**Background**

People who work on thin laptops need desktop graphics power at their desk for video, 3D and computing work. They want to keep the laptop and add a standard desktop graphics card. The product is a mains-powered enclosure that stands on the desk, holds one such card and joins it to the laptop by a single cable.

**Goals**

- Take one PCI Express x16 card with a standard bracket, up to three slots wide (pitch 20.32 mm). It may be 310 mm long from its bracket, 150 mm high from its connector edge and 65 mm thick from the back of its board. It may weigh 2 kg and draw 450 W.
- Connect over one 40 Gbps USB-C cable, which also charges the laptop with at least 75 W.
- Add one Ethernet socket and two USB-A ports, each giving 0.9 A at 5 V.
- Let the owner open and close the case without a tool. The card's own screws and latch may need a screwdriver.
- At full card load, air leaves the card's space no more than 25 K above room temperature.

**Constraints**

- 20,000 a year.
- Outside size, with feet and anything that stands out: 220 mm wide, 450 mm deep, 265 mm high.
- Mass without a card: 7 kg.
- Mains of 100 to 240 V; indoor use in rooms up to 35 °C.
- Safety to IEC 62368-1. With the case shut, no opening may admit a 12 mm test finger. Resistance from the mains earth pin to any conductive part that a user can touch: at most 0.1 ohm.
- Loads: 100 N when a card is pushed in, 150 N from a hand leaning on the top, 50 N against the side that opens, 60 N when the mains plug is pushed in.

---

**Where the supply goes**

The card takes up to 450 W, the laptop 75 W and the two USB ports 9 W. With about 15 W for conversion loss, chips and fan, that is some 550 W. I choose a bought 750 W ATX supply, which then runs at 73% of its rating. A bespoke supply could be slimmer, but it would need its own mains approval.

The supply is 150 x 86 x 140 mm, and its place decides the shape of the box. In line with the card, 310 + 140 mm uses the whole 450 mm of depth before there is a wall. Flat under the card, the stack is 3 mm of feet, 1.2 of floor, 86 of supply, 15 for the bracket's tail below the card's edge, 150 of card and 1.2 of lid. That is 256 mm, and the 9 mm left are too few for the power plugs on top of the card.

So the supply stands on edge beside the card. Across the width I have 1.2 mm of cover, 14.8 of air for the supply's fan, 86 of supply, 19.4 up to the back of the card's board, 75.2 of card space and 1.2 of side panel: 197.8 mm. The 19.4 mm holds the riveted lip of the frame around the card slots. The supply's underside is 61 mm above the floor's outer face, so the ports and much of the main board fit beneath it.

**Air across the card**

Most card coolers draw from the face away from their board. I therefore put the intake in the side panel, right opposite: 548 holes of 5 mm, or 10,760 mm². A 120 mm fan on the left side, ahead of the supply, blows the air out. A fan in the front would push air along the card's length instead.

The fan is rated at 135 m³/h, or 37.5 L/s, in free air. I estimate 21 L/s in the box. At 450 W the rise is 450 / (1,200 x 0.021) = 18 K, so air leaves at 53 °C in a 35 °C room. The supply breathes separately, through its own holes in the left side and its rear grille.

**Opening by hand**

A sleeve over the whole case would need nearly 400 mm of free desk to slide off, and would drag the fan's lead with it. I fix the left side and half the top for good and open only the card's side. One L-shaped cover there would have to engage hooks at the top and low on the side in the same stroke. I split it into a lid and a side panel that each do one thing.

The side panel has four tabs that slope inwards and down at 30 degrees to its face. They drop into notches in the end walls, and the panel's weight wedges them tight, so there is no play. The lid has three hooks with 8 mm toes. Pushed forward, the toes pass 7.3 mm under a top rail, and a tab on the lid's skirt goes under a prong of the front wall. One M3 thumbscrew at the rear stops the lid from sliding back. The skirt ends 0.8 mm above the side panel, whose tabs need about 5 mm of lift to come free, so the lid locks the panel too. The thumbscrew leaves its thread after 3.7 / 0.5 = 7.4 turns.

The rail carries a hand on the lid. It is a channel of 1 mm steel, 97 mm wide with 20 mm lips, spanning 377 mm. The moment is 150 x 377 / 4 = 14.1 N·m. The load sits just beyond the right edge, so I count only the right half of the channel, less its hook slot: about 1,900 mm⁴, with 16.5 mm to the edge of the lip. That gives 122 MPa, and DC01 steel yields at 140 or more.

**Holding the card**

The rear panel is folded into a recess for the brackets. The bracket heads lie on a shelf, the tails drop through slots in a ledge, and a separate frame with three 13 mm openings closes the recess. The bracket screws go into drawn collars, which give 2 mm of thread, or 2.5 turns, without loose nuts.

The 100 N push goes through the socket into the board. One standoff is 12.8 mm beside the socket's line, near the middle of its length, and has a rubber foot directly below. If the whole push bends the board over that distance, the moment is 1.28 N·m. Across 89 mm of 1.6 mm board the stress is 34 MPa. Even if only a third of that width carries it, 100 MPa is low for FR4. A slot in the rail lets a long screwdriver reach the card latch from above; the shut lid covers it.

**Sheet, dies and coating**

The covers are 1.2 mm DC01 steel, the walls, frame and rail 1.0 and the slot covers 0.8. Aluminium would save mass, but needs about 1.4 times the thickness for the same stiffness, and the mass limit doesn't call for it.

A box has over 1,500 round vent holes, so 20,000 boxes have more than 30 million. That rules out cutting them one by one. The sheet parts are pierced and blanked in dies, then formed in the die or folded on a brake. This asks for one thickness per part, reliefs where bends end, and flanges that stop short of the round corners.

Powder coat adds about 0.06 mm a face. I leave 0.35 mm between the end walls and the flanges of the fixed cover and side panel, and put 2.9 mm holes over 2.7 mm ones so that riveted sheets can float. Threads and earth faces are masked. The hidden supply support is galvanised and needs no paint. The front fascia is moulded in flame-retardant ABS.

**Board and bought parts**

The main board is 1.6 mm FR4. It carries the 40 Gbps link controller, the charging converter and all the ports. The two hot chips, at 1.7 and 2.7 W, get finned heat sinks. The 24-pin and EPS leads share roughly 14 A of 12 V over six contacts, about 2.3 A each against a rating of 9. Three 6+2-pin leads at 150 W each, plus 66 W through the socket, cover the card. For about half a second after plugging in, the laptop runs from the supply's 3 A standby line. A laptop that drew all of it might see a low 5 V, so the USB-C port offers only 1.5 A until the main lines are up. That leaves the other 1.5 A to the board. Supply, fan, connectors, rivets, screws and feet are all bought.

**Putting it together**

Standoffs and the thumbscrew's nut are clinched before coating. The supply support is riveted to the base, the slot frame to the rear panel, and both end walls to the base. The board comes in from the open right side, under the support, and slides back into its port openings. The supply is lowered on to the support and screwed to the rear panel. Then come the leads and their tie, the rail, the fixed cover with its fan, the fascia, the slot covers, the side panel, the lid and the thumbscrew.

**Check against the brief**

- Size: met, 199.8 x 403 x 237 mm over bead, thumbscrew and feet, within 220 x 450 x 265.
- Mass: met, 6.2 kg of the 7 allowed.
- Card size: met. There is 75.2 mm for the thickness of 65, 346 mm for the length of 310, up to the front wall's seat for the lid, which a card passes on its way in, and 57 mm above a 150 mm card for its leads.
- Card power: met by sum, 516 W of feed for 450 W.
- Opening without a tool: met, with one thumbscrew. The force to draw the lid back is to be tested.
- Test finger: met, with a cover or a card's bracket in every slot. The vents are 5 mm at most, and the widest gaps into the case are about 6 mm, half the finger's 12, at the rear corners and the tail slots.
- Air temperature: to be tested; 18 K is an estimate, against 25 allowed.
- Rooms up to 35 °C: not shown. The temperatures of the supply and the two hot chips have to be worked out for full load, then measured.
- Link, charging, Ethernet and USB power: to be tested on the board.
- Mains: met, the supply takes 100 to 240 V.
- Earth resistance, and IEC 62368-1 as a whole: to be tested.
- Loads: the board holds by sum, and a 2 kg card puts only 20 N on it. The rail holds by sum with little margin, so it is to be tested too. The mains plug sits near the two upper supply screws and puts nearly 30 N on each. Flexing of the lid, side panel and rear panel is to be tested.

I accept one weak spot. The thickest cards, near 77 mm, fit only if almost 2 mm of that lies behind their board; I keep the case narrow instead. One hazard stays open: the fan has no guard on its inner side, so its rotor can be reached when the case is open, even while it turns. Before release it needs a finger guard there, unless its speed and mass show that IEC 62368-1 lets an owner touch it.

design.py (build123d, millimetres) builds the pieces and their assembly, and ends with product, the parts list, where each made piece names the folder of its shop programs. Its other words: bodies: what moves as one, the first standing still; joins: how the copies of a body hold; joints: a tree, each at 0 in the pose drawn; after: joints that move first; holds_by: the pair that keeps a setting, or hand, or load; stops: copies that meet at the end of a range; cables: drawn only; order: each copy with the way it comes from, and how far; show: about six seconds of the product at work; comes_out: pulls right out; in_place: wound, tied or threaded where it sits; carries: the load of its use; yearly: how many are made in a year; spec: the ratings, loads, sizes and flows of such a product; turn: leaves its place by turning. Part 1 of 2:

FILE: design.py
"""External graphics card enclosure: a riveted steel case with an ATX supply, a link board and a three-slot bay.

The case pieces share one origin, the middle of the case's lower rear edge: x to the right, y to the front, z up.
"""
from math import cos, dist, radians, sin, sqrt, tan

from build123d import *


# Case
WIDTH, HEIGHT = 198, 234
DEPTH = 382
SKIN, WALL, BRACKET = 1.2, 1.0, 0.8  # sheet of covers, frame and slot covers; flanges are bent on a radius of their thickness
CORNER = 10 + SKIN  # the covers' flanges stop at this radius, with no lip drawn round it
PLAY, FIT = 0.2, 0.7  # clearances before coating: a close one, and one for faces that lie some bends apart
OVER = FIT / 2  # the end flanges of fixed cover and side panel stand so far off the end walls
SIDE = WIDTH / 2
EDGE = 2 * SKIN  # outer radius of a cover's flange
INSIDE = SKIN + WALL  # inner face of the rear panel
LIP, BASE_LIP, BASE_TAB, LID_LIP = 8, 9, 7, 8.8  # rear flanges
BASE_TOP, COVER_BOTTOM, SEAM, SEAM_GAP = 21, 24.5, 175, 0.8
LEDGE = 5  # the base's inward edge; any wider, it would hit the roll that forms the corner below it
RETURN, RETURN_END = 8, 24  # inward edges of the side covers
COVER_EDGE, LID_EDGE, LID_LIP_START = -7.6, 2, 10
COVER_TABS = [(CORNER - SIDE, -71, 0, 1.5), (-57, -22, 5, 1.5)]  # top flanges: from, to, and the slant of each end
EAR_X, EAR_TOP, EAR_KNEE, EAR_FOOT = 79, 208.7, 199, 94
THUMB, THUMB_CLEAR, BLUNT = (84.5, 203.5), 4.5, 2  # BLUNT: radius of the corners that a hand meets

# End walls
POST_X = SIDE - SKIN - PLAY  # outer face of their side flanges
POST, POST_Z, POST_NOTCH = 12.5, (29, 222), (4.5, 14)  # the notches take the side panel's hooks: root and height
PRONG, SEAT_X, SEAT = 18, (20, 84), 20  # the front wall keeps the lid down by a prong, and bears it on a flange
WALL_CORNER, WAIST, WAIST_Z = 8, 92, (BASE_TOP, 26)
VENT_D, VENT_PITCH, VENT_RISE = 3, 4, 3.5
VENT_RIGHT, VENT_TOP, VENT_ROWS = 87.5, 220.2, 3 * [44] + 13 * [19]
INTAKE_D, INTAKE_PITCH = 5, (8, 7)
CARD_INTAKE, SUPPLY_INTAKE, FRONT_INTAKE = (37, 15), (15, 17), (16, 17)  # columns and rows

# Blind rivets, as (x, z) on the end walls
RIVET_D, RIVET_HOLE, RIVET_CLEAR = 2.4, 2.7, 2.9  # holes close by 0.1 when coated; the wider one, under the head, lets the sheets float
BASE_RIVETS = [(-59.5, 5.3), (59.5, 5.3)]
SIDE_RIVETS, TOP_RIVET = [(-94.2, 71), (-94.2, 194)], (-44, 229)
COVER_RIVETS = [*SIDE_RIVETS, TOP_RIVET]
RAIL_RIVETS = [(TOP_RIVET[0] + side * 24.7, 227) for side in (-1, 1)]

# Screws 6-32 UNC; the bracket screws have 2.5 turns in drawn collars, which strip at 2 kN
UNC_D, UNC_PITCH, UNC_CLEAR, UNC_L, COLLAR = 3.5, 0.794, 4, 4.8, 1
M3, M3_PITCH, THUMB_L, CLINCH_HOLE = 3, 0.5, 5, 4.2  # the thumbscrew, and the hole for clinch nut and standoffs

# Lid hooks, top rail and lanced tabs
HOOKS, HOOK, TOE, HOOK_DROP, HOOK_SLOPE, HOOK_RUN = (90, 210, 330), 12, 8, 8, 20, 20
HOOK_X, TOE_RELIEF = LID_EDGE + 1, 6  # the hooks stand back from the lid's edge, so that it covers their slots
RAIL_X, RAIL_LIP, RAIL_END, RAIL_GAP = (-81, 16), 20, 10.5, 12  # its end flanges part round the cover's top rivets
TOOL_SLOT = (12, 8)  # in the rail, over the card latch; the lid covers it
LANCE_W, LANCE_L, LANCE_RISE = 7, 10, 30
LANCE_BITE = SKIN / 2 * tan(radians(LANCE_RISE / 2)) + (SKIN + WALL) / tan(radians(LANCE_RISE))  # so far from its root a tab wedges on a wall
PANEL_X = POST_X + SKIN  # the side panel's weight draws it against the end walls, so it has no play and its bare hooks earth it
PANEL_LANCES = [(y, z) for y in (10, DEPTH - 10) for z in (50, 160)]
LID_LANCE = (DEPTH - SKIN - POST - LANCE_BITE - 1.3, 208)  # above the tallest card, with 0.5 of play at the wall
PANEL_BEAD, PANEL_BEAD_Z = (190, 8, 3, 2), 162  # stiffens the side panel's upper edge from outside the card's room

# Card bay: PCI Express brackets
STANDOFF, BOARD_T, BOARD_HOLE = 20, 1.6, 3.2
BOARD_TOP = STANDOFF + BOARD_T
CARD_SEAT, CARD_RISE = 3.4, 104.9  # PCI Express: board to the socket's floor, and from there to the bracket's head
SHELF = BOARD_TOP + CARD_SEAT + CARD_RISE  # the heads lie on this
SLOT_PITCH, BRACKET_W, BRACKET_H, TAIL_W, TAIL_H = 20.32, 18.4, 120, 10.2, 7.2
HEAD_L, HEAD_X, HEAD_SCREW = 11.4, (-11.7, 7.3), 5.1  # the bracket's head
BAY_X, BAY_Z, BAY_DEPTH, RELIEF = (13.8, 81.5), (15.2, SHELF - WALL), 13, 1.8
BAY_FACE = SKIN + BAY_DEPTH  # the brackets lie against this
OPENINGS = [29.6 + i * SLOT_PITCH for i in range(3)]
OPENING_W, OPENING_Z = 13, (24.5, 126.2)
BRACKETS = [x + 1 for x in OPENINGS]
BRACKET_SCREWS = [(x - BRACKET_W / 2, BAY_FACE - HEAD_SCREW) for x in BRACKETS]
FRAME_LIP = 10
FRAME_RIVETS = [(x, z) for x in (BAY_X[0] - 4.3, BAY_X[1] + 4.3) for z in (34, 113.7)]
RIBS, RIB = [(x + SLOT_PITCH / 2, 77) for x in OPENINGS[:2]], (93, 2.6, 1.2, 0.6)  # length, width, corner, height
BEAD, BEAD_DROP = (93, 6.2, 1.5, 0.6), 52
SQUARE, SQUARE_R, SQUARE_PITCH, SQUARES = 2.4, 0.5, 3.5, (3, 25)

# Supply: ATX 150 x 86 x 140, standing on edge; places on its face count from the lower left corner
ATX_W, ATX_H, ATX_D, ATX_SHEET = 86, 150, 140, 1
ATX_AT, ATX_HOLES = (-83, 61), [(6, 6), (6, 144), (70, 6), (80, 120)]
SUPPLY_SCREWS = [(ATX_AT[0] + x, ATX_AT[1] + z) for x, z in ATX_HOLES]
SUPPLY_WINDOW = [(-75.5, 199.5), (-75.5, 72), (-62.5, 63.5), (-21.5, 63.5), (-13, 72), (-1.3, 64.5), (-1.3, 173.5),
                 (-7.3, 176.5), (-7.3, 185.5), (-1.3, 192), (-1.3, 206.5), (-64.5, 206.5)]
INLET, INLET_CUT, SWITCH, SWITCH_CUT, ROCKER_TILT = (39, 120), (20, 27.5), (39.3, 94.7), (19.2, 13), 10
COMB, COMB_PITCH, COMB_START, COMB_COUNT = 2.8, (3.05, 3.64), (9.6, 144.6), (24, 39)
SUPPLY_BOARD = 79  # its parts stand to the left of this
OUTLET = (62, 22)
SUPPORT_X, SUPPORT_Y, SUPPORT_LEG, SUPPORT_FOOT, SUPPORT_ARM = (-87.5, -8), (32, 120), 19.5, 14, (18, 8)
SUPPORT_STOP, DRIVER_HOLE = (ATX_AT[0] - PLAY - WALL / 2, 50), 12
SUPPORT_RIVETS = [(SUPPORT_X[0] + 6.5, y + way * SUPPORT_FOOT / 2) for y, way in zip(SUPPORT_Y, (-1, 1))]

# Fans: 120 x 25, holes 105 apart. The case fan draws air across the card and blows it out of the left side
FAN, FAN_D, FAN_PITCH, FAN_HOLE, FAN_FLANGE, FAN_BORE, FAN_HUB, FAN_STRUT, FAN_BLADES = 120, 25, 105, 4.3, 4, 115.6, 42, 3.4, 7
FAN_AT, EXHAUST, EXHAUST_PITCH = (270, 130), (19, 21), (6.5, 5.6)
FAN_SCREWS = [(FAN_AT[0] + i * FAN_PITCH / 2, FAN_AT[1] + j * FAN_PITCH / 2) for i in (-1, 1) for j in (-1, 1)]
FAN_SCREW_D, FAN_SCREW_L, FAN_SCREW_HEAD, FAN_SCREW_CLEAR = 5, 10, 7, 5.3

# Main board and ports
BOARD_X, BOARD_Y, BOARD_NOTCH = (-66, 42), (INSIDE + 0.3, 200), (2.5, 24)
SOCKET_POST = (36, 100)  # this standoff takes the push when a card goes in, and has a foot under it
SHELF_POST = (-61, 72)  # its screw is driven through the supply support
BOARD_SCREWS = [(-61, 12), (7.5, 30), SHELF_POST, SOCKET_POST, (-44, 172), (24, 186)]
USB_C_X, RJ45_X, USB_A_X = -50.6, -34.1, (-18, -5.1)
USB_C, RJ45, USB_A = (8.94, 3.16, 10.5), (15.9, 13.5, 21.5), (5.72, 13.1, 19)  # width, height, length
PORT_Y, RJ45_Y, USB_A_LIFT, SHELL = SKIN, INSIDE + 0.5, 0.7, 0.3
RJ45_LAMPS = [(side * 5.4, 11.9) for side in (-1, 1)]
KEY = (BRACKETS[0] - 7.4, BAY_FACE + 59.05)  # key of the PCIe x16 socket
CARD_PEGS, RJ45_PEGS = [(0, 2.35), (73.15, 2.35)], [(11.43, 10.94, 3.25), (15.55, 13.99, 1.5)]  # (span,) y, diameter
LATCH, LATCH_SWING, PADDLE = (90, 3.5), 30, (-20, 12)  # the card latch's pivot, from the key; its paddle reaches behind the card
HEADER, EPS_HEADER, FAN_HEADER = (-36, 190), (4, 190), (-60, 167)
POWER_PITCH, HEADER_SIZE, PLUG_TOP, FAN_PLUG_TOP = 4.2, (9.6, 12.8), 23, 16  # ATX 24-pin and EPS 8-pin; fan, pitch 2.54
TIE, TIE_R, STRAP, BRIDGE = (-25, 300), 8.5, (4.8, 1.3), (20, 5, 3.5)  # a tie keeps the card leads off the fans
TIE_Z = BRIDGE[2] + sqrt(TIE_R ** 2 - (BRIDGE[1] / 2) ** 2)
CARD_PLUGS, LEAD_LOOP = [(TIE[0] + x, 250) for x in (-20, 0, 20)], 345  # the leads turn back here; 350 long, they reach the top of any card
LINK, LINK_W, CHARGER, CHARGER_W, CHIP_H = (-36, 72), 11, (-38, 138), 6, 1  # the two hot chips
SINK, SINK_H, SINK_BASE, FIN, FINS = 10, 10, 1.5, 0.8, 4
SINKS = [LINK, (CHARGER[0], CHARGER[1] - 1)]  # the second stands back from the choke

# Fascia and feet
FASCIA_D, FASCIA_WALL, FASCIA_ROUND, DRAFT = 12 - FIT, 2, 4, 1.5
BOSSES, BOSS_D, PILOT = [(x, z) for x in (-50, 50) for z in (45, HEIGHT - 45)], 5.4, 1.95
GRILLE_W, GRILLE_L, GRILLE_PITCH, GRILLE = 4, 56, (9, 64), (15, 2)
FOOT_D, FOOT_H = 20, 3
FEET = [(x, y) for x in (-72, 72) for y in (45, DEPTH - 45)] + [SOCKET_POST]

X, Y, Z = Vector(1, 0, 0), Vector(0, 1, 0), Vector(0, 0, 1)
LOW = (Align.CENTER, Align.CENTER, Align.MIN)


def across(y):
    """The x, z plane at y; it faces the rear."""
    return Plane.XZ.offset(-y)


MIDDLE = across(DEPTH / 2)


def block(x, y, z, mode=Mode.ADD):
    """A box between two values on each axis."""
    with Locations((min(x), min(y), min(z))):
        Box(*(abs(b - a) for a, b in (x, y, z)), align=Align.MIN, mode=mode)


def pierce(plane, centres, diameter, reach=2 * SKIN):
    """Round holes, to both sides of a plane."""
    with Locations(plane), Locations(*centres):
        Cylinder(diameter / 2, 2 * reach, mode=Mode.SUBTRACT)


def rounded(corners, radius):
    """A polygon with rounded corners; a corner's third number is a radius of its own."""
    with BuildSketch() as sketch:
        with BuildLine():
            FilletPolyline(*[c[:2] for c in corners], radius=[(*c, radius)[2] for c in corners], close=True)
        make_face()
    return sketch.sketch


def intake(centre, count, spacing=INTAKE_PITCH):
    """Staggered hole centres about a point."""
    (columns, rows), (pitch, rise) = count, spacing
    return [(centre[0] + (i - (columns - 1 - j % 2) / 2) * pitch, centre[1] + (j - (rows - 1) / 2) * rise)
            for j in range(rows) for i in range(columns - j % 2)]


def flange(start, end, web, way, sheet, leg, radius=None, tip=1.5):
    """A square bend along the outer corner from start to end, with its leg.

    web and way point along the sheet that it leaves and along the leg; leg is a width, or free corners as (along, out).
    """
    start, run, radius = Vector(start), Vector(end) - Vector(start), radius or 2 * sheet
    corners = leg if isinstance(leg, list) else [(0, leg), (run.length, leg)]
    with BuildPart() as bend:
        with BuildSketch(Plane(start + (web + way) * radius, x_dir=-web, z_dir=web.cross(way))):
            Circle(radius)
            Circle(radius - sheet, mode=Mode.SUBTRACT)
            Rectangle(radius, radius, align=Align.MIN, mode=Mode.INTERSECT)
        extrude(amount=run.length, dir=run.normalized())
        with BuildSketch(Plane(start, x_dir=run, z_dir=run.cross(way))):
            add(rounded([(0, radius, 0), *corners, (run.length, radius, 0)], tip))
        extrude(amount=sheet, dir=web)
    add(bend.part)


def emboss(face, size, sheet):
    """A bead with walls at 45 degrees that rises from a face; size holds for its flat top."""
    length, width, corner, height = size
    for plane, mode in ((face, Mode.ADD), (face.offset(-sheet), Mode.SUBTRACT)):
        with BuildSketch(plane) as root:
            RectangleRounded(width + 2 * height, length + 2 * height, corner + height)
        extrude(root.sketch, amount=height, taper=45, mode=mode)


def collar(face):
    """A drawn collar on a face of the rear panel, tapped 6-32."""
    with Locations(face):
        Cylinder((UNC_D + WALL) / 2, COLLAR, align=LOW)
    pierce(face, [(0, 0)], UNC_D, COLLAR)


def lance(root, way, up, sheet=SKIN, rise=LANCE_RISE):
    """A tab cut from a sheet along way and bent toward up; its root lies in the sheet's middle."""
    half, turn = sheet / 2, radians(rise)
    mitre, along, out = half * tan(turn / 2), Vector(cos(turn), sin(turn)) * LANCE_L, Vector(-sin(turn), cos(turn)) * half
    section = Plane(root, way, way.cross(up))
    with BuildSketch(section) as opening:
        Rectangle(LANCE_L, sheet, align=(Align.MIN, Align.CENTER))
    extrude(opening.sketch, amount=LANCE_W / 2, both=True, mode=Mode.SUBTRACT)
    with BuildSketch(section) as tab:
        Polygon((-mitre, -half), (mitre, -half), along - out, along + out, (-mitre, half), align=None)
    extrude(tab.sketch, amount=LANCE_W / 2, both=True)


def bridge(x, y):
    """A strip of the floor that is cut free at its sides and raised."""
    (length, width, height), mitre = BRIDGE, SKIN / 2 * tan(radians(22.5))
    ramp = lambda shift, z: [(side * (length / 2 - h + shift), z + h) for side, h in ((-1, 0), (-1, height), (1, height), (1, 0))]
    block((x - width / 2, x + width / 2), (y - length / 2 + mitre, y + length / 2 - mitre), (0, SKIN), Mode.SUBTRACT)
    with BuildSketch(Plane((x, y, 0), Y, X)) as strip:
        Polygon(*ramp(-mitre, 0), *ramp(mitre, SKIN)[::-1], align=None)
    extrude(strip.sketch, amount=width / 2, both=True)


def bottom_return(x, inward):
    """The inward flange that stiffens a side cover's lower edge, with a relief at each end."""
    sheet, ends = (x, x + inward * SKIN), (RETURN_END, DEPTH - RETURN_END)
    block(sheet, ends, (COVER_BOTTOM, COVER_BOTTOM + EDGE), Mode.SUBTRACT)
    for y, way in zip(ends, (-1, 1)):
        block(sheet, (y, y + way * RELIEF), (COVER_BOTTOM, COVER_BOTTOM + EDGE + SKIN), Mode.SUBTRACT)
    flange((x, ends[0], COVER_BOTTOM), (x, ends[1], COVER_BOTTOM), Z, inward * X, SKIN, RETURN)


def end_wall(head):
    """What rear panel and front wall have in common, standing at the rear; head: the upper corners of the right flange, as (z, width)."""
    root, height = POST_NOTCH
    corners = [(POST_Z[0], POST)]
    for low in sorted({z - LANCE_BITE for _, z in PANEL_LANCES}):
        corners += [(low, POST, 0.5), (low, root, 0.5), (low + height, root), (low + height, POST)]
    with BuildPart() as wall:
        with BuildSketch(across(INSIDE)):
            with Locations((0, HEIGHT / 2)):
                RectangleRounded(2 * (POST_X - 2 * WALL), HEIGHT - 2 * EDGE, WALL_CORNER)
            with Locations(*[(x, sum(WAIST_Z) / 2) for x in (-SIDE, SIDE)]):
                RectangleRounded(2 * (SIDE - WAIST), WAIST_Z[1] - WAIST_Z[0], 1, mode=Mode.SUBTRACT)
        extrude(amount=WALL)
        for side, leg in ((-1, POST), (1, [(z - POST_Z[0], *rest) for z, *rest in corners + head])):
            flange((side * POST_X, SKIN, POST_Z[0]), (side * POST_X, SKIN, POST_Z[1]), -side * X, Y, WALL, leg)
        pierce(across(SKIN), BASE_RIVETS + COVER_RIVETS, RIVET_HOLE, WALL)
        pierce(across(SKIN), RAIL_RIVETS, RIVET_CLEAR, WALL)
    return wall.part


def make_rear_panel():
    vents = [(VENT_RIGHT - (i + j % 2 / 2) * VENT_PITCH, VENT_TOP - j * VENT_RISE) for j, n in enumerate(VENT_ROWS) for i in range(n)]
    vents = [v for v in vents if dist(v, THUMB) > 6]
    left, right = BAY_X[0] + RELIEF, BAY_X[1] - RELIEF
    with BuildPart() as panel:
        add(end_wall([(POST_Z[1], POST)]))
        with BuildSketch(across(INSIDE)):
            add(rounded(SUPPLY_WINDOW, 1))
            with Locations((USB_C_X, BOARD_TOP + USB_C[1] / 2)):
                SlotOverall(USB_C[0] + 0.8, USB_C[1] + 0.8)
            with Locations((RJ45_X, BOARD_TOP + RJ45[1] / 2 + 0.3)):
                RectangleRounded(RJ45[0] - 1.1, RJ45[1] - 0.7, 0.5)
            with Locations(*[(x, BOARD_TOP + USB_A_LIFT + USB_A[1] / 2) for x in USB_A_X]):
                RectangleRounded(USB_A[0] + 0.8, USB_A[1] + 0.8, 0.5)
        extrude(amount=WALL, mode=Mode.SUBTRACT)
        block(BAY_X, (SKIN, INSIDE), (BAY_Z[0] - 2 * WALL, BAY_Z[1] + 2 * WALL), Mode.SUBTRACT)
        for relief in ((BAY_X[0], left), (right, BAY_X[1])):
            block(relief, (SKIN, INSIDE), (BAY_Z[0] - 2.5 * WALL, BAY_Z[1] + 2.5 * WALL), Mode.SUBTRACT)
        flange((left, SKIN, BAY_Z[1]), (right, SKIN, BAY_Z[1]), Z, Y, WALL, BAY_DEPTH - BRACKET)  # shelf for the heads
        flange((left, SKIN, BAY_Z[0]), (right, SKIN, BAY_Z[0]), -Z, Y, WALL, BAY_DEPTH + 5)  # ledge for the tails
        with BuildSketch(Plane.XY.offset(BAY_Z[0])):
            with Locations(*[(x, BAY_FACE - 3.5) for x in BRACKETS]):
                RectangleRounded(14.5, 5, 1)
            with Locations(*[(x, BAY_FACE - 1.5) for x in BRACKETS]):
                RectangleRounded(TAIL_W + 2 * FIT, 2 * (1.5 + BRACKET + FIT), 0.5)
        extrude(amount=-WALL, mode=Mode.SUBTRACT)
        for x, y in BRACKET_SCREWS:
            collar(Plane((x, y, BAY_Z[1]), z_dir=-Z))
        for centres, diameter in ((SUPPLY_SCREWS, UNC_CLEAR), (FRAME_RIVETS, RIVET_CLEAR), ([THUMB], CLINCH_HOLE), (vents, VENT_D)):
            pierce(across(SKIN), centres, diameter, WALL)
    return panel.part


def make_front_wall():
    (left, right), top, catch = SEAT_X, HEIGHT - SKIN, LID_LANCE[1] + LANCE_W / 2 + PLAY
    with BuildPart() as wall:
        add(end_wall([(catch, POST, 0.5), (catch + (PRONG - POST) * tan(radians(HOOK_SLOPE)), PRONG), (POST_Z[1], PRONG)]))
        block(SEAT_X, (SKIN, INSIDE), (top - 2 * WALL, top), Mode.SUBTRACT)
        for relief in ((left - RELIEF, left), (right, right + RELIEF)):
            block(relief, (SKIN, INSIDE), (top - 3 * WALL, top), Mode.SUBTRACT)
        flange((left, SKIN, top), (right, SKIN, top), -Z, Y, WALL, SEAT)
        pierce(across(SKIN), BOSSES, 3.4, WALL)
        pierce(across(SKIN), intake((0, HEIGHT / 2), FRONT_INTAKE), INTAKE_D, WALL)
        mirror(about=MIDDLE, mode=Mode.REPLACE)
    return wall.part


def make_base():
    flat = SIDE - CORNER
    with BuildPart() as base:
        block((-flat, flat), (EDGE, DEPTH / 2), (0, SKIN))
        flange((-flat, 0, 0), (flat, 0, 0), Y, Z, SKIN, BASE_LIP)
        for side in (-1, 1):
            x = side * SIDE
            flange((x, EDGE, 0), (x, DEPTH / 2, 0), -side * X, Z, SKIN, BASE_TOP - EDGE, CORNER, tip=0)
            # the ledge stops short, so that the coated end wall drops in between it and the tab
            flange((x, EDGE + FIT, BASE_TOP), (x, DEPTH / 2, BASE_TOP), -Z, -side * X, SKIN, LEDGE, tip=0)
            flange((x, 0, CORNER), (x, 0, BASE_TOP - EDGE), Y, -side * X, SKIN, BASE_TAB)
        pierce(across(0), BASE_RIVETS, RIVET_CLEAR)
        mirror(about=MIDDLE)
        pierce(Plane.XY, BOARD_SCREWS, CLINCH_HOLE)
        pierce(Plane.XY, SUPPORT_RIVETS, RIVET_CLEAR)
        bridge(*TIE)
    return base.part

def make_fixed_cover():
    outside = Plane.YZ.offset(-SIDE)
    exhaust = [hole for hole in intake(FAN_AT, EXHAUST, EXHAUST_PITCH) if dist(hole, FAN_AT) < (FAN_BORE - INTAKE_D) / 2]
    with BuildPart() as cover:
        block((CORNER - SIDE, COVER_EDGE), (EDGE - OVER, DEPTH / 2), (HEIGHT - SKIN, HEIGHT))
        flange((-SIDE, EDGE - OVER, HEIGHT), (-SIDE, DEPTH / 2, HEIGHT), X, -Z, SKIN, HEIGHT - COVER_BOTTOM, CORNER, tip=0)
        flange((-SIDE, -OVER, COVER_BOTTOM), (-SIDE, -OVER, HEIGHT - CORNER), Y, X, SKIN, LIP)
        for left, right, slant_left, slant_right in COVER_TABS:
            flange((left, -OVER, HEIGHT), (right, -OVER, HEIGHT), Y, -Z, SKIN, [(slant_left, LIP), (right - left - slant_right, LIP)])
        pierce(across(-OVER), COVER_RIVETS, RIVET_CLEAR)
        mirror(about=MIDDLE)
        bottom_return(-SIDE, 1)
        pierce(outside, FAN_SCREWS, FAN_SCREW_CLEAR)
        with Locations(outside), Locations(*FAN_SCREWS):
            Cone(FAN_SCREW_HEAD / 2, FAN_SCREW_CLEAR / 2, (FAN_SCREW_HEAD - FAN_SCREW_CLEAR) / 2, align=LOW, mode=Mode.SUBTRACT)
        pierce(outside, intake((INSIDE + ATX_D / 2 + 4, ATX_AT[1] + ATX_H / 2), SUPPLY_INTAKE) + exhaust, INTAKE_D)
    return cover.part


def make_lid():
    flat, top, root = SIDE - CORNER, HEIGHT - CORNER, HOOK_X + EDGE
    ear = [(0, LID_LIP), (top - EAR_TOP, LID_LIP, 0.6), (top - EAR_TOP, SIDE - EAR_X), (top - EAR_KNEE, SIDE - EAR_X), (top - SEAM, SIDE - EAR_FOOT)]
    hook = [(0, HOOK_DROP), (HOOK + TOE, HOOK_DROP), (HOOK + TOE, EDGE + TOE * tan(radians(HOOK_SLOPE)))]
    with BuildPart() as lid:
        block((LID_EDGE, flat), (EDGE, DEPTH), (HEIGHT - SKIN, HEIGHT))
        fillet(lid.edges().filter_by(Axis.Z).group_by(Axis.X)[0], BLUNT)
        skirt = [(0, HEIGHT - SEAM, 0), (DEPTH - EDGE, HEIGHT - SEAM)]  # it stands over both end flanges of the side panel
        flange((SIDE, EDGE, HEIGHT), (SIDE, DEPTH, HEIGHT), -X, -Z, SKIN, skirt, CORNER, tip=SKIN / 2)
        flange((LID_LIP_START, 0, HEIGHT), (flat, 0, HEIGHT), Y, -Z, SKIN, LID_LIP)
        flange((SIDE, 0, top), (SIDE, 0, SEAM), Y, -X, SKIN, ear)
        pierce(across(0), [THUMB], THUMB_CLEAR)
        for y in HOOKS:  # the sloping toes lead in under the rail and keep the lid down
            for reach, length in ((root, (y, y + HOOK)), (root + SKIN, (y - RELIEF, y)), (root + SKIN, (y + HOOK, y + HOOK + TOE_RELIEF))):
                block((LID_EDGE, reach), length, (HEIGHT - SKIN, HEIGHT), Mode.SUBTRACT)
            flange((HOOK_X, y, HEIGHT), (HOOK_X, y + HOOK, HEIGHT), X, -Z, SKIN, hook, tip=1)
        lance((SIDE - SKIN / 2, *LID_LANCE), Y, -X)
    return lid.part


def make_side_panel():
    top = SEAM - SEAM_GAP
    with BuildPart() as panel:
        block((POST_X, PANEL_X), (EDGE - OVER, DEPTH / 2), (COVER_BOTTOM, top))
        flange((PANEL_X, -OVER, COVER_BOTTOM), (PANEL_X, -OVER, top), Y, -X, SKIN, LIP)
        mirror(about=MIDDLE)
        bottom_return(PANEL_X, -1)
        for y, z in PANEL_LANCES:
            lance((PANEL_X - SKIN / 2, y, z), -Z, -X)
        emboss(Plane((PANEL_X, DEPTH / 2, PANEL_BEAD_Z), Z, X), PANEL_BEAD, SKIN)
        pierce(Plane.YZ.offset(PANEL_X), intake((DEPTH / 2, (COVER_BOTTOM + top) / 2), CARD_INTAKE), INTAKE_D)
    return panel.part


def make_top_rail():
    top, face = HEIGHT - SKIN, INSIDE + PLAY
    left, right, end = RAIL_X[0] + 2 * WALL, RAIL_X[1] - 2 * WALL, face + 2 * WALL
    with BuildPart() as rail:
        block((left, right), (end, DEPTH / 2), (top - WALL, top))
        for x, inward in zip(RAIL_X, (1, -1)):
            flange((x, end, top), (x, DEPTH / 2, top), inward * X, -Z, WALL, [(0, RAIL_LIP), (DEPTH / 2 - end, RAIL_LIP, 0)])
        for start, stop in ((left, TOP_RIVET[0] - RAIL_GAP / 2), (TOP_RIVET[0] + RAIL_GAP / 2, right)):
            flange((start, face, top), (stop, face, top), Y, -Z, WALL, RAIL_END)
        pierce(across(face), RAIL_RIVETS, RIVET_HOLE)
        mirror(about=MIDDLE)
        for y in HOOKS:
            block((HOOK_X - FIT, HOOK_X + EDGE), (y - HOOK_RUN, y + HOOK + FIT), (top - WALL, top), Mode.SUBTRACT)
        with BuildSketch(Plane.XY.offset(top)):
            with Locations((KEY[0] + PADDLE[0] + TOOL_SLOT[1] / 2, KEY[1] + LATCH[0] + PADDLE[1] - TOOL_SLOT[1] / 2)):
                SlotOverall(*TOOL_SLOT, rotation=90)
        extrude(amount=-WALL, mode=Mode.SUBTRACT)
    return rail.part


def make_slot_frame():
    low, high = BAY_Z[0] + 2 * PLAY, BAY_Z[1] - 2 * PLAY
    with BuildPart() as frame:
        block((BAY_X[0] + 2 * WALL, BAY_X[1] - 2 * WALL), (BAY_FACE - WALL, BAY_FACE), (low, high))
        for x, inward in zip(BAY_X, (1, -1)):
            flange((x, BAY_FACE, low), (x, BAY_FACE, high), inward * X, -Y, WALL, BAY_FACE - INSIDE - 2 * WALL, tip=0)
            x += inward * WALL
            flange((x, INSIDE, low), (x, INSIDE, high), Y, -inward * X, WALL, FRAME_LIP)
        with BuildSketch(across(BAY_FACE)):
            with Locations(*[(x, sum(OPENING_Z) / 2) for x in OPENINGS]):
                RectangleRounded(OPENING_W, OPENING_Z[1] - OPENING_Z[0], 0.5)
        extrude(amount=WALL, mode=Mode.SUBTRACT)
        for x, z in RIBS:
            emboss(Plane((x, BAY_FACE - WALL, z), X, -Y), RIB, WALL)
        pierce(across(INSIDE), FRAME_RIVETS, RIVET_HOLE)
    return frame.part


def make_slot_cover():
    """Origin: where its face meets the underside of its head."""
    half, tail, shoulder = BRACKET_W / 2, TAIL_W / 2, TAIL_H - BRACKET_H
    right = [(tail, -BRACKET_H, 1.5), (tail, shoulder), (half, shoulder + half - tail), (half, -BRACKET, 0)]
    head = [(HEAD_X[0] + half, 2 * BRACKET), (HEAD_X[0] + half, HEAD_L), (HEAD_X[1] + half, HEAD_L)]
    with BuildPart() as cover:
        with BuildSketch(across(BRACKET)):
            add(rounded(right + [(-x, *rest) for x, *rest in reversed(right)], 1))
        extrude(amount=BRACKET)
        flange((-half, BRACKET, BRACKET), (HEAD_X[1], BRACKET, BRACKET), -Z, -Y, BRACKET, head, tip=0.6)
        with BuildSketch():
            with Locations((-half - UNC_CLEAR / 2, -HEAD_SCREW)):
                SlotCenterToCenter(UNC_CLEAR, UNC_CLEAR)
        extrude(amount=BRACKET, mode=Mode.SUBTRACT)
        emboss(Plane((0, 0, -BEAD_DROP), X, -Y), BEAD, BRACKET)
        with BuildSketch(Plane((0, BRACKET, -BEAD_DROP), X, -Y)):
            with GridLocations(SQUARE_PITCH, SQUARE_PITCH, *SQUARES):
                RectangleRounded(SQUARE, SQUARE, SQUARE_R)
        extrude(amount=3 * BRACKET, mode=Mode.SUBTRACT)
    return cover.part


def make_supply_support():
    """A shelf that reaches over the board; the supply rests on it, against a tab, while it is screwed on."""
    (left, right), (rear, front), top = SUPPORT_X, SUPPORT_Y, ATX_AT[1]
    drop = top - SKIN - 2 * WALL
    leg = [(0, drop, 0), (SUPPORT_LEG, drop, 0), (SUPPORT_LEG, SUPPORT_ARM[0], 5), (right - left, SUPPORT_ARM[1])]
    with BuildPart() as support:
        block(SUPPORT_X, (rear + 2 * WALL, front - 2 * WALL), (top - WALL, top))
        for y, inward in zip(SUPPORT_Y, (1, -1)):
            flange((left, y, top), (right, y, top), inward * Y, -Z, WALL, leg)
            y += inward * WALL
            flange((left, y, SKIN), (left + SUPPORT_LEG, y, SKIN), Z, -inward * Y, WALL, SUPPORT_FOOT)
        lance((*SUPPORT_STOP, top - WALL / 2), X, Z, WALL, 90)
        pierce(Plane.XY.offset(top), [SHELF_POST], DRIVER_HOLE)
        pierce(Plane.XY.offset(SKIN), SUPPORT_RIVETS, RIVET_HOLE)
    return support.part


def make_fascia():
    """Origin: the middle of its rim; it faces +z."""
    floor, reach = FASCIA_D - FASCIA_WALL, SKIN + FIT
    bosses = [(x, z - HEIGHT / 2) for x, z in BOSSES]
    with BuildPart() as hollow:
        with BuildSketch():
            RectangleRounded(WIDTH - 2 * FASCIA_WALL, HEIGHT - 2 * FASCIA_WALL, CORNER - FASCIA_WALL)
        extrude(amount=floor, taper=DRAFT)
        fillet(hollow.faces().sort_by(Axis.Z)[-1].edges(), FASCIA_ROUND - FASCIA_WALL)
    with BuildPart() as fascia:
        with BuildSketch():
            RectangleRounded(WIDTH, HEIGHT, CORNER)
        extrude(amount=FASCIA_D, taper=DRAFT)
        fillet(fascia.faces().sort_by(Axis.Z)[-1].edges(), FASCIA_ROUND)
        add(hollow.part, mode=Mode.SUBTRACT)
        with Locations(*[(x, y, -reach) for x, y in bosses]):
            Cone(BOSS_D / 2 - 0.2, BOSS_D / 2, floor + reach, align=LOW)
            Cone(PILOT / 2 + 0.05, PILOT / 2 - 0.07, floor + reach, align=LOW, mode=Mode.SUBTRACT)
        roots = fascia.edges().filter_by(GeomType.CIRCLE).filter_by_position(Axis.Z, floor - PLAY, floor + PLAY)
        fillet([root for root in roots if root.radius < BOSS_D], FASCIA_WALL / 4)
        with BuildSketch(Plane.XY.offset(floor)):
            with GridLocations(*GRILLE_PITCH, *GRILLE):
                SlotOverall(GRILLE_L, GRILLE_W, rotation=90)
        extrude(amount=FASCIA_WALL, mode=Mode.SUBTRACT)
    return fascia.part


def make_main_board():
    (left, right), (rear, front), (notch_x, notch_y) = BOARD_X, BOARD_Y, BOARD_NOTCH
    with BuildPart() as board:
        with BuildSketch():
            add(rounded([(left, rear), (notch_x, rear), (notch_x, notch_y), (right, notch_y), (right, front), (left, front)], 2))
        extrude(amount=BOARD_T)
        pierce(Plane.XY, BOARD_SCREWS, BOARD_HOLE)
        for span, y, diameter in RJ45_PEGS:
            pierce(Plane.XY, [(RJ45_X + side * span / 2, RJ45_Y + y) for side in (-1, 1)], diameter)
        for y, diameter in CARD_PEGS:
            pierce(Plane.XY, [(KEY[0], KEY[1] + y)], diameter)
    return board.part


# Bought connectors. A port's origin lies on the board, under the middle of its mouth.
def make_usb_c_shell():  # USB Type-C mouth, 8.34 x 2.56
    width, height, length = USB_C
    with BuildPart() as shell:
        with BuildSketch(Plane((0, 0, height / 2), X, Y)):
            SlotOverall(width, height)
            SlotOverall(width - 2 * SHELL, height - 2 * SHELL, mode=Mode.SUBTRACT)
        extrude(amount=length)
    return shell.part


def make_usb_c_tongue():
    width, height, length = USB_C
    with BuildPart() as tongue:
        with BuildSketch(Plane((0, 6.2, height / 2), X, Y)):
            SlotOverall(width - 2 * SHELL, height - 2 * SHELL)
        extrude(amount=length - 6.2)
        block((-3.35, 3.35), (1.2, 6.2), (height / 2 - 0.35, height / 2 + 0.35))
    return tongue.part


def make_usb_a_shell():  # USB Standard-A mouth, 12.5 x 5.12, upright
    width, height, length = USB_A
    with BuildPart() as shell:
        with BuildSketch(Plane((0, 0, USB_A_LIFT + height / 2), X, Y)):
            RectangleRounded(width, height, 2 * SHELL)
            RectangleRounded(width - 2 * SHELL, height - 2 * SHELL, SHELL, mode=Mode.SUBTRACT)
        extrude(amount=length)
        block((-2.2, 2.2), (2, length), (0, USB_A_LIFT))
    return shell.part


def make_usb_a_tongue():
    width, height, length = USB_A
    middle = USB_A_LIFT + height / 2
    with BuildPart() as tongue:
        with BuildSketch(Plane((0, 8.9, middle), X, Y)):
            RectangleRounded(width - 2 * SHELL, height - 2 * SHELL, SHELL)
        extrude(amount=length - 8.9)
        block((0.08, 1.92), (0.5, 8.9), (middle - 5.55, middle + 5.55))
    return tongue.part


def rj45_mouth():  # IEC 60603-7, 11.9 wide, latch upward
    for half, top in ((5.95, 10), (3.15, 11.6), (2.05, 12.8)):
        block((-half, half), (0, 14), (3.1, top), Mode.SUBTRACT)
    for x, z in RJ45_LAMPS:
        with Locations((x, 0, z)):
            add(make_rj45_lamp(), mode=Mode.SUBTRACT)


def make_rj45_lamp():
    with BuildPart() as lamp:
        block((-1.4, 1.4), (0, 2), (-0.8, 0.8))
    return lamp.part


def make_rj45_shield():
    width, height, length = RJ45
    with BuildPart() as shield:
        block((-width / 2, width / 2), (0, length), (0, height))
        block((SHELL - width / 2, width / 2 - SHELL), (SHELL, length - SHELL), (0, height - SHELL), Mode.SUBTRACT)
        rj45_mouth()
    return shield.part


def make_rj45_body():
    width, height, length = RJ45
    with BuildPart() as body:
        block((SHELL - width / 2, width / 2 - SHELL), (SHELL, length - SHELL), (0, height - SHELL))
        rj45_mouth()
        with Locations(Pos(0, 8, 4.2) * Rot(15, 0, 0)):  # contacts
            with GridLocations(1.02, 1, 8, 1):
                Box(0.45, 11, 0.4)
    return body.part


def make_card_socket():  # PCI Express x16, for a 1.57 card; origin under its key
    with BuildPart() as socket:
        block((-3.75, 3.75), (-14.5, 74.5), (0, 11))
        for contacts in ((-12.3, -0.9), (0.9, 72.3)):
            block((-0.9, 0.9), contacts, (CARD_SEAT, 11), Mode.SUBTRACT)
        for cheek in ((-3.75, -2.3), (2.3, 3.75)):
            block(cheek, (74.5, LATCH[0] + 3), (0, 2 * LATCH[1]))
        pierce(Plane.YZ, [LATCH], 2.1, 4)
        for y, hole in CARD_PEGS:
            with Locations((0, y, -2.4)):
                Cylinder((hole - PLAY) / 2, 2.4, align=LOW)
    return socket.part


def make_card_latch():
    """Origin: its pivot. A push on the paddle swings the nose off the card's hook, and the heel lifts the card."""
    with BuildPart() as latch:
        with BuildSketch(Plane.YZ):
            Circle(2)
            Polygon((2, 0), (2, 10), (-5.5, 10), (-5.5, 7.5), (-2, 7.5), (-2, 3.5), (-7, 3.5), (-7, 2), (-2, 0), align=None)
        extrude(amount=2.2, both=True)
        block((PADDLE[0], 2.2), (2, PADDLE[1]), (7.5, 10))
        Cylinder(1, 7.5, rotation=(0, 90, 0))
    return latch.part


def make_power_header(pins):  # ATX 24-pin or EPS 8-pin
    length, (width, height) = pins / 2 * POWER_PITCH + 1.2, HEADER_SIZE
    with BuildPart() as header:
        Box(length, width, height, align=LOW)
        with Locations((0, 0, 3)):
            Box(length - 1.6, width - 1.6, height, align=LOW, mode=Mode.SUBTRACT)
        with BuildSketch(Plane.YZ):  # ramp for the plug's latch
            Polygon((width / 2, 9), (width / 2 + 0.9, 9), (width / 2, 12), align=None)
        extrude(amount=3, both=True)
    return header.part


def make_chip(width):
    with BuildPart() as chip:
        Box(width, width, CHIP_H, align=LOW)
    return chip.part


def make_chip_sink():
    with BuildPart() as sink:
        Box(SINK, SINK, SINK_BASE, align=LOW)
        with GridLocations((SINK - FIN) / (FINS - 1), 0, FINS, 1):
            Box(FIN, SINK, SINK_H, align=LOW)
    return sink.part


def make_power_plug(pins):
    length, (width, height) = pins / 2 * POWER_PITCH + 1.2, HEADER_SIZE
    with BuildPart() as plug:
        with Locations((0, 0, 3.2)):
            Box(length - 1.7, width - 1.7, height, align=LOW)
        block((-length / 2, length / 2), (-width / 2, width / 2), (height, PLUG_TOP))
        block((-3, 3), (width / 2 + 1, width / 2 + 2), (7, PLUG_TOP))  # latch
        block((-3, 3), (width / 2, width / 2 + 1), (PLUG_TOP - 2, PLUG_TOP))
        block((-3, 3), (width / 2 + 0.2, width / 2 + 1), (7, 8.9))
    return plug.part


def make_card_plug():  # PCI Express 6+2-pin, pitch 4.2
    with BuildPart() as plug:
        block((-9, 9), (0, 10), (0, 9.6))
        with Locations((0, 14.8, 4.8)):
            with Locations(*[(POWER_PITCH * (i - 1.5), 0, POWER_PITCH * j / 2) for i in range(4) for j in (-1, 1)]):
                Box(3.6, 9.6, 3.6)
        block((-2, 2), (2, 17), (9.6, 11))
    return plug.part


def make_fan_header():  # two pins, pitch 2.54, with a friction lock
    with BuildPart() as header:
        block((-2.5, 2.5), (-2.9, 2.9), (0, 3.2))
        with BuildSketch(Plane.YZ):
            Polygon((-2.9, 3.2), (-2.3, 3.2), (-2.3, 7), (-1.8, 7.5), (-2.3, 11), (-2.9, 11), align=None)
        extrude(amount=2.5, both=True)
        with GridLocations(2.54, 0, 2, 1):
            Box(0.64, 0.64, 10.7, align=LOW)
    return header.part


def make_fan_plug():
    with BuildPart() as plug:
        block((-2.8, 2.8), (-1.7, 2.9), (3.2, FAN_PLUG_TOP))
        block((-2.5, 2.5), (-2.25, -1.7), (3.2, 6.9))
        with GridLocations(2.54, 0, 2, 1):
            Box(0.64, 0.64, 11, align=LOW, mode=Mode.SUBTRACT)
    return plug.part


def make_cable_tie():
    width, thickness = STRAP
    with BuildPart() as tie:
        with BuildSketch(Plane.XZ):
            Circle(TIE_R + thickness)
            Circle(TIE_R, mode=Mode.SUBTRACT)
        extrude(amount=width / 2, both=True)
        block((-4, 4), (-4, 4), (TIE_R, TIE_R + 5.6))
    return tie.part


# The bought case fan. Origin: the middle of its outlet face; it blows toward -z.
def make_fan_frame():
    with BuildPart() as frame:
        with BuildSketch(Plane.XY, Plane.XY.offset(FAN_D - FAN_FLANGE)):
            RectangleRounded(FAN, FAN, 6)
            with GridLocations(FAN_PITCH, FAN_PITCH, 2, 2):
                Circle(FAN_HOLE / 2, mode=Mode.SUBTRACT)
        extrude(amount=FAN_FLANGE)
        Cylinder(FAN / 2 - PLAY, FAN_D, align=LOW)
        Cylinder(FAN_BORE / 2, FAN_D, align=LOW, mode=Mode.SUBTRACT)
        with BuildSketch():
            Circle(FAN_HUB / 2)
            for angle in (0, 90):
                Rectangle(FAN - 2, 4.4, rotation=angle)
        extrude(amount=FAN_STRUT)
    return frame.part


def make_fan_rotor():
    low, high = FAN_STRUT + 0.4, FAN_D - 0.5
    with BuildPart() as blade:
        for radius, chord, lean in ((FAN_HUB / 2 - 3, 24, 48), (FAN_BORE / 2 - 4.5, 36, 28)):
            with BuildSketch(Plane((radius, 0, (low + high) / 2), Y, X)):
                Rectangle(chord, 1.3, rotation=lean)
        loft()
    with BuildPart() as rotor:
        with Locations((0, 0, low)):
            Cylinder(FAN_HUB / 2, high - low, align=LOW)
        fillet(rotor.edges().sort_by(Axis.Z)[-1], 1)
        with PolarLocations(0, FAN_BLADES):
            add(blade.part)
    return rotor.part

# The bought supply. Origin: the lower left corner of its face.
def make_supply_shell():
    comb = [(i, j, (COMB_START[0] + i * COMB_PITCH[0], COMB_START[1] - (j + (1 - i % 2) / 2) * COMB_PITCH[1]))
            for i in range(COMB_COUNT[0]) for j in range(COMB_COUNT[1] - 1 + i % 2)]
    comb = [at for i, j, at in comb if (j >= 17 or i >= 18 or (j < 2 and i >= 7)) and min(dist(at, h) for h in ATX_HOLES) > 4.6]
    with BuildPart() as cell:
        with BuildSketch():
            RegularPolygon(COMB / 2, 6, major_radius=False)
        extrude(amount=-ATX_SHEET)
    with BuildPart() as shell:
        block((0, ATX_W), (0, ATX_D), (0, ATX_H))
        block(*[(ATX_SHEET, size - ATX_SHEET) for size in (ATX_W, ATX_D, ATX_H)], Mode.SUBTRACT)
        with BuildSketch(Plane.XZ):
            with Locations(*ATX_HOLES):
                Circle(2.6)
        extrude(amount=-3)
        pierce(Plane.XZ, ATX_HOLES, UNC_D, 3)
        with BuildSketch(Plane.YZ):  # fan guard
            with Locations((ATX_D / 2, ATX_H / 2)):
                for radius in range(FAN // 2 - 2, 20, -8):
                    Circle(radius)
                    Circle(radius - 6, mode=Mode.SUBTRACT)
                for angle in (45, -45):
                    Rectangle(FAN, 4, rotation=angle, mode=Mode.SUBTRACT)
        extrude(amount=ATX_SHEET, mode=Mode.SUBTRACT)
        with BuildSketch(across(ATX_D)):  # bush round the leads
            with Locations(OUTLET):
                Circle(16)
        extrude(amount=-2)
        with BuildSketch(Plane.XZ):
            for centre, size in ((INLET, INLET_CUT), (SWITCH, SWITCH_CUT)):
                with Locations(centre):
                    Rectangle(*size)
        extrude(amount=-ATX_SHEET, mode=Mode.SUBTRACT)
        with Locations(Plane.XZ), Locations(*comb):
            add(cell.part, mode=Mode.SUBTRACT)
    return shell.part


def make_supply_fan():
    with BuildPart() as fan:
        with BuildSketch(Plane((ATX_SHEET, ATX_D / 2, ATX_H / 2), Y, X)):
            RectangleRounded(FAN, FAN, 6)
            Circle(FAN / 2 - 2, mode=Mode.SUBTRACT)
            Circle(20)
            for angle in (45, -45):
                Rectangle(FAN, 3, rotation=angle)
        extrude(amount=FAN_D)
    return fan.part


def make_supply_board():
    with BuildPart() as board:
        block((SUPPLY_BOARD, SUPPLY_BOARD + 1.6), (5, ATX_D - 5), (ATX_SHEET, ATX_H - ATX_SHEET))
    return board.part


def make_supply_part(reach, length, height):
    """A capacitor, transformer or heat sink behind the grille; origin on the supply's board."""
    with BuildPart() as part:
        block((-reach, 0), (0, length), (-height / 2, height / 2))
        chamfer(part.edges().filter_by(Axis.Y), 0.8)
    return part.part


def make_supply_choke():
    with BuildPart() as choke:
        with Locations((-11, 11, 0)):
            Cylinder(11, 9)
            Cylinder(4, 9, mode=Mode.SUBTRACT)
        fillet(choke.edges().filter_by(GeomType.CIRCLE), 3)
    return choke.part


# Inlet and switch face +z from the supply's face.
def make_inlet():  # IEC 60320 C14
    with BuildPart() as inlet:
        with BuildSketch():
            RectangleRounded(23, 31, 1)
        extrude(amount=3)
        with BuildSketch():
            Rectangle(*INLET_CUT)
        extrude(amount=-16)
        with BuildSketch(Plane.XY.offset(3)):
            add(rounded([(8.3, -12.3, 2), (8.3, 12.3, 2), (-3.3, 12.3), (-8.3, 7.3), (-8.3, -7.3), (-3.3, -12.3)], 0.5))
        extrude(amount=-16.5, mode=Mode.SUBTRACT)
    return inlet.part


def make_inlet_pin(length):
    with BuildPart() as pin:
        block((-2, 2), (-1, 1), (-13.5, length - 13.5))
        chamfer(pin.faces().sort_by(Axis.Z)[-1].edges(), 0.5)
    return pin.part


def make_switch_housing():
    with BuildPart() as housing:
        Box(21, 15, 2, align=LOW)
        chamfer(housing.faces().sort_by(Axis.Z)[-1].edges(), 0.5)
        with BuildSketch():
            Rectangle(*SWITCH_CUT)
        extrude(amount=-12.5)
        with Locations((0, 0, -4.6)):
            Box(16.9, 11.3, 7, align=LOW, mode=Mode.SUBTRACT)
        pierce(Plane.XZ, [(0, 1)], 1.3, 6.1)
    return housing.part


def make_switch_rocker():
    """Origin: its pivot."""
    radius, top = 8.3, 1.3
    rise = top + radius * tan(radians(ROCKER_TILT))
    with BuildPart() as rocker:
        with BuildSketch(Plane.XZ):
            Circle(radius)
            Polygon((0, top), (-radius, rise), (-radius, -2), (radius, -2), (radius, rise), align=None, mode=Mode.INTERSECT)
        extrude(amount=5.5, both=True)
        Cylinder(0.6, 12.1, rotation=(90, 0, 0))
    return rocker.part


# Bought fasteners: the head bears on z = 0.
def make_screw(diameter, length, head, height, flange_d=0, knurls=0):
    """A cross-recessed screw; a thumbscrew has a flange and a knurled head."""
    with BuildPart() as screw:
        Cylinder(head / 2, height, align=LOW)
        fillet(screw.edges().sort_by(Axis.Z)[-1], 0.6 if knurls else height / 2)
        if knurls:
            with Locations((0, 0, 2.5)):
                with PolarLocations(head / 2, knurls):
                    Box(0.4, 0.4, height, rotation=(0, 0, 45), align=LOW, mode=Mode.SUBTRACT)
            Cylinder(flange_d / 2, 1, align=LOW)
        with Locations((0, 0, -length)):
            Cylinder(diameter / 2, length, align=LOW)
        with BuildSketch(Plane.XZ, Plane.YZ):
            Polygon((-0.3 * head, height), (-0.5, height - 0.3 * head), (0.5, height - 0.3 * head), (0.3 * head, height), align=None)
        extrude(amount=0.4, both=True, mode=Mode.SUBTRACT)
    return screw.part


def make_fan_screw():  # countersunk; its origin lies in the top of its head
    shank, head = FAN_SCREW_D / 2, FAN_SCREW_HEAD / 2
    with BuildPart() as screw:
        with BuildSketch(Plane.XZ):
            Polygon((0, 0), (0, -FAN_SCREW_L), (shank - 1, -FAN_SCREW_L), (shank, 2 - FAN_SCREW_L), (shank, shank - head), (head, 0), align=None)
        revolve(axis=Axis.Z)
        with BuildSketch(Plane.XZ, Plane.YZ):
            Polygon((-2, 0), (-0.5, -2), (0.5, -2), (2, 0), align=None)
        extrude(amount=0.4, both=True, mode=Mode.SUBTRACT)
    return screw.part


def make_rivet(grip):
    """A blind rivet as set, with the stub of its mandrel."""
    shank, bore = RIVET_D / 2, 0.8
    with BuildPart() as rivet:
        with BuildSketch(Plane.XZ):
            with BuildLine():
                Polyline((2.5, 0.35), (2.5, 0), (shank, 0), (shank, -grip), (1.75, -grip - 0.4), (1.75, -grip - 1.2),
                         (1.1, -grip - 3.3), (0, -grip - 3.3), (0, -1.5), (bore, -1.5), (bore, 1))
                ThreePointArc((bore, 1), (1.6, 0.82), (2.5, 0.35))
            make_face()
        revolve(axis=Axis.Z)
    return rivet.part


def make_clinch_nut():
    with BuildPart() as nut:
        Cylinder(3.15, 1.5, align=LOW)
        with Locations((0, 0, -0.9)):
            Cylinder(CLINCH_HOLE / 2, 0.9, align=LOW)
        pierce(Plane.XY, [(0, 0)], M3)
    return nut.part


def make_standoff():
    with BuildPart() as standoff:
        Cylinder(CLINCH_HOLE / 2, STANDOFF, align=LOW)
        Cylinder(M3 / 2, STANDOFF, align=LOW, mode=Mode.SUBTRACT)
    return standoff.part


def make_foot():
    with BuildPart() as foot:
        with Locations((0, 0, -FOOT_H)):
            Cone(0.42 * FOOT_D, FOOT_D / 2, FOOT_H, align=LOW)
    return foot.part


def at(x, y, z):
    """A point of the case, which stands on its feet."""
    return [x, y, z + FOOT_H]


def facing(way, x, y, z):
    """A place in the case whose z points along way."""
    return Plane(at(x, y, z), x_dir=X, z_dir=way).location


CASE = facing(Z, 0, 0, 0)
SUPPLY = facing(Z, ATX_AT[0], INSIDE, ATX_AT[1])
INLET_AT, SWITCH_AT = (facing(-Y, ATX_AT[0] + x, INSIDE, ATX_AT[1] + z) for x, z in (INLET, SWITCH))
USB_C_AT, RJ45_AT = facing(Z, USB_C_X, PORT_Y, BOARD_TOP), facing(Z, RJ45_X, RJ45_Y, BOARD_TOP)
USB_A_AT = [facing(Z, x, PORT_Y, BOARD_TOP) for x in USB_A_X]
LATCH_AT, CASE_FAN = facing(Z, KEY[0], KEY[1] + LATCH[0], BOARD_TOP + LATCH[1]), Plane(at(SKIN - SIDE, *FAN_AT), Y, X).location
ENDS = [(-Y, 0), (Y, DEPTH)]

if __name__ == "__main__":
    slot_cover, standoff, foot, lamp = make_slot_cover(), make_standoff(), make_foot(), make_rj45_lamp()
    base_rivet, cover_rivet, frame_rivet, rail_rivet = (make_rivet(WALL + grip) for grip in (SKIN, SKIN + OVER, WALL, WALL + PLAY))
    case_screw, board_screw, fascia_screw = make_screw(UNC_D, UNC_L, 6.6, 2.4), make_screw(M3, 6, 5.6, 2.4), make_screw(2.5, 10, 4.8, 2.1)
    usb_a_shell, usb_a_tongue, card_plug, chip_sink = make_usb_a_shell(), make_usb_a_tongue(), make_card_plug(), make_chip_sink()
    inlet_pin, choke, heat_sink, fan_screw = make_inlet_pin(12), make_supply_choke(), make_supply_part(44, 100, 4), make_fan_screw()
    assembly = Compound(children=[
        CASE * make_base(),  # Base-1
        CASE * make_rear_panel(),  # Rear panel-1
        CASE * make_front_wall(),  # Front wall-1
        CASE * make_fixed_cover(),  # Fixed cover-1
        CASE * make_lid(),  # Lid-1
        CASE * make_side_panel(),  # Side panel-1
        CASE * make_top_rail(),  # Top rail-1
        CASE * make_slot_frame(),  # Slot frame-1
        CASE * make_supply_support(),  # Supply support-1
        facing(Y, 0, DEPTH + FIT, HEIGHT / 2) * make_fascia(),  # Fascia-1
        *[facing(Z, x, BAY_FACE, SHELF) * slot_cover for x in BRACKETS],  # Slot cover
        facing(Z, 0, 0, STANDOFF) * make_main_board(),  # Main board-1
        USB_C_AT * make_usb_c_shell(),  # USB-C socket-1
        USB_C_AT * make_usb_c_tongue(),  # USB-C tongue-1
        RJ45_AT * make_rj45_shield(),  # Ethernet jack-1
        RJ45_AT * make_rj45_body(),  # Ethernet insert-1
        *[RJ45_AT * Pos(x, 0, z) * lamp for x, z in RJ45_LAMPS],  # Ethernet lamp
        *[place * usb_a_shell for place in USB_A_AT],  # USB-A socket
        *[place * usb_a_tongue for place in USB_A_AT],  # USB-A tongue
        facing(Z, *KEY, BOARD_TOP) * make_card_socket(),  # Card socket-1
        LATCH_AT * make_card_latch(),  # Card latch-1
        facing(Z, *HEADER, BOARD_TOP) * make_power_header(24),  # Power header-1
        facing(Z, *EPS_HEADER, BOARD_TOP) * make_power_header(8),  # EPS header-1
        facing(Z, *FAN_HEADER, BOARD_TOP) * make_fan_header(),  # Fan header-1
        facing(Z, *LINK, BOARD_TOP) * make_chip(LINK_W),  # Link controller-1
        facing(Z, *CHARGER, BOARD_TOP) * make_chip(CHARGER_W),  # Charging converter-1
        *[facing(Z, x, y, BOARD_TOP + CHIP_H) * chip_sink for x, y in SINKS],  # Chip heat sink
        facing(Z, *HEADER, BOARD_TOP) * make_power_plug(24),  # Power plug-1
        facing(Z, *EPS_HEADER, BOARD_TOP) * make_power_plug(8),  # EPS plug-1
        facing(Z, *FAN_HEADER, BOARD_TOP) * make_fan_plug(),  # Fan plug-1
        *[facing(Z, x, y, SKIN) * Rot(0, 0, 180) * card_plug for x, y in CARD_PLUGS],  # Card plug
        facing(Z, *TIE, TIE_Z) * make_cable_tie(),  # Cable tie-1
        CASE_FAN * make_fan_frame(),  # Case fan-1
        CASE_FAN * make_fan_rotor(),  # Fan rotor-1
        SUPPLY * make_supply_shell(),  # Supply-1
        SUPPLY * make_supply_fan(),  # Supply fan-1
        SUPPLY * make_supply_board(),  # Supply board-1
        SUPPLY * Pos(SUPPLY_BOARD, 6, 96) * make_supply_part(16, 20, 12),  # Supply capacitor-1
        SUPPLY * Pos(SUPPLY_BOARD, 32, 63) * make_supply_part(42, 30, 25),  # Supply transformer-1
        *[SUPPLY * Pos(SUPPLY_BOARD, 10, z) * heat_sink for z in (14, 47)],  # Supply heat sink
        *[SUPPLY * Pos(SUPPLY_BOARD, 8, z) * choke for z in (36, 80, 107)],  # Supply choke
        INLET_AT * make_inlet(),  # Inlet-1
        *[INLET_AT * Pos(2, y) * inlet_pin for y in (7, -7)],  # Inlet pin
        INLET_AT * Pos(-2, 0) * make_inlet_pin(15),  # Earth pin-1
        SWITCH_AT * make_switch_housing(),  # Switch housing-1
        SWITCH_AT * Pos(0, 0, 1) * Rot(0, -ROCKER_TILT, 0) * make_switch_rocker(),  # Switch rocker-1
        facing(-Y, THUMB[0], 0, THUMB[1]) * make_screw(M3, THUMB_L, 7.6, 9, flange_d=9.2, knurls=24),  # Thumbscrew-1
        facing(Y, THUMB[0], INSIDE, THUMB[1]) * make_clinch_nut(),  # Clinch nut-1
        *[facing(-Y, x, SKIN, z) * case_screw for x, z in SUPPLY_SCREWS],  # Supply screw
        *[facing(Z, x, y, SHELF + BRACKET) * case_screw for x, y in BRACKET_SCREWS],  # Bracket screw
        *[facing(Z, x, y, BOARD_TOP) * board_screw for x, y in BOARD_SCREWS],  # Board screw
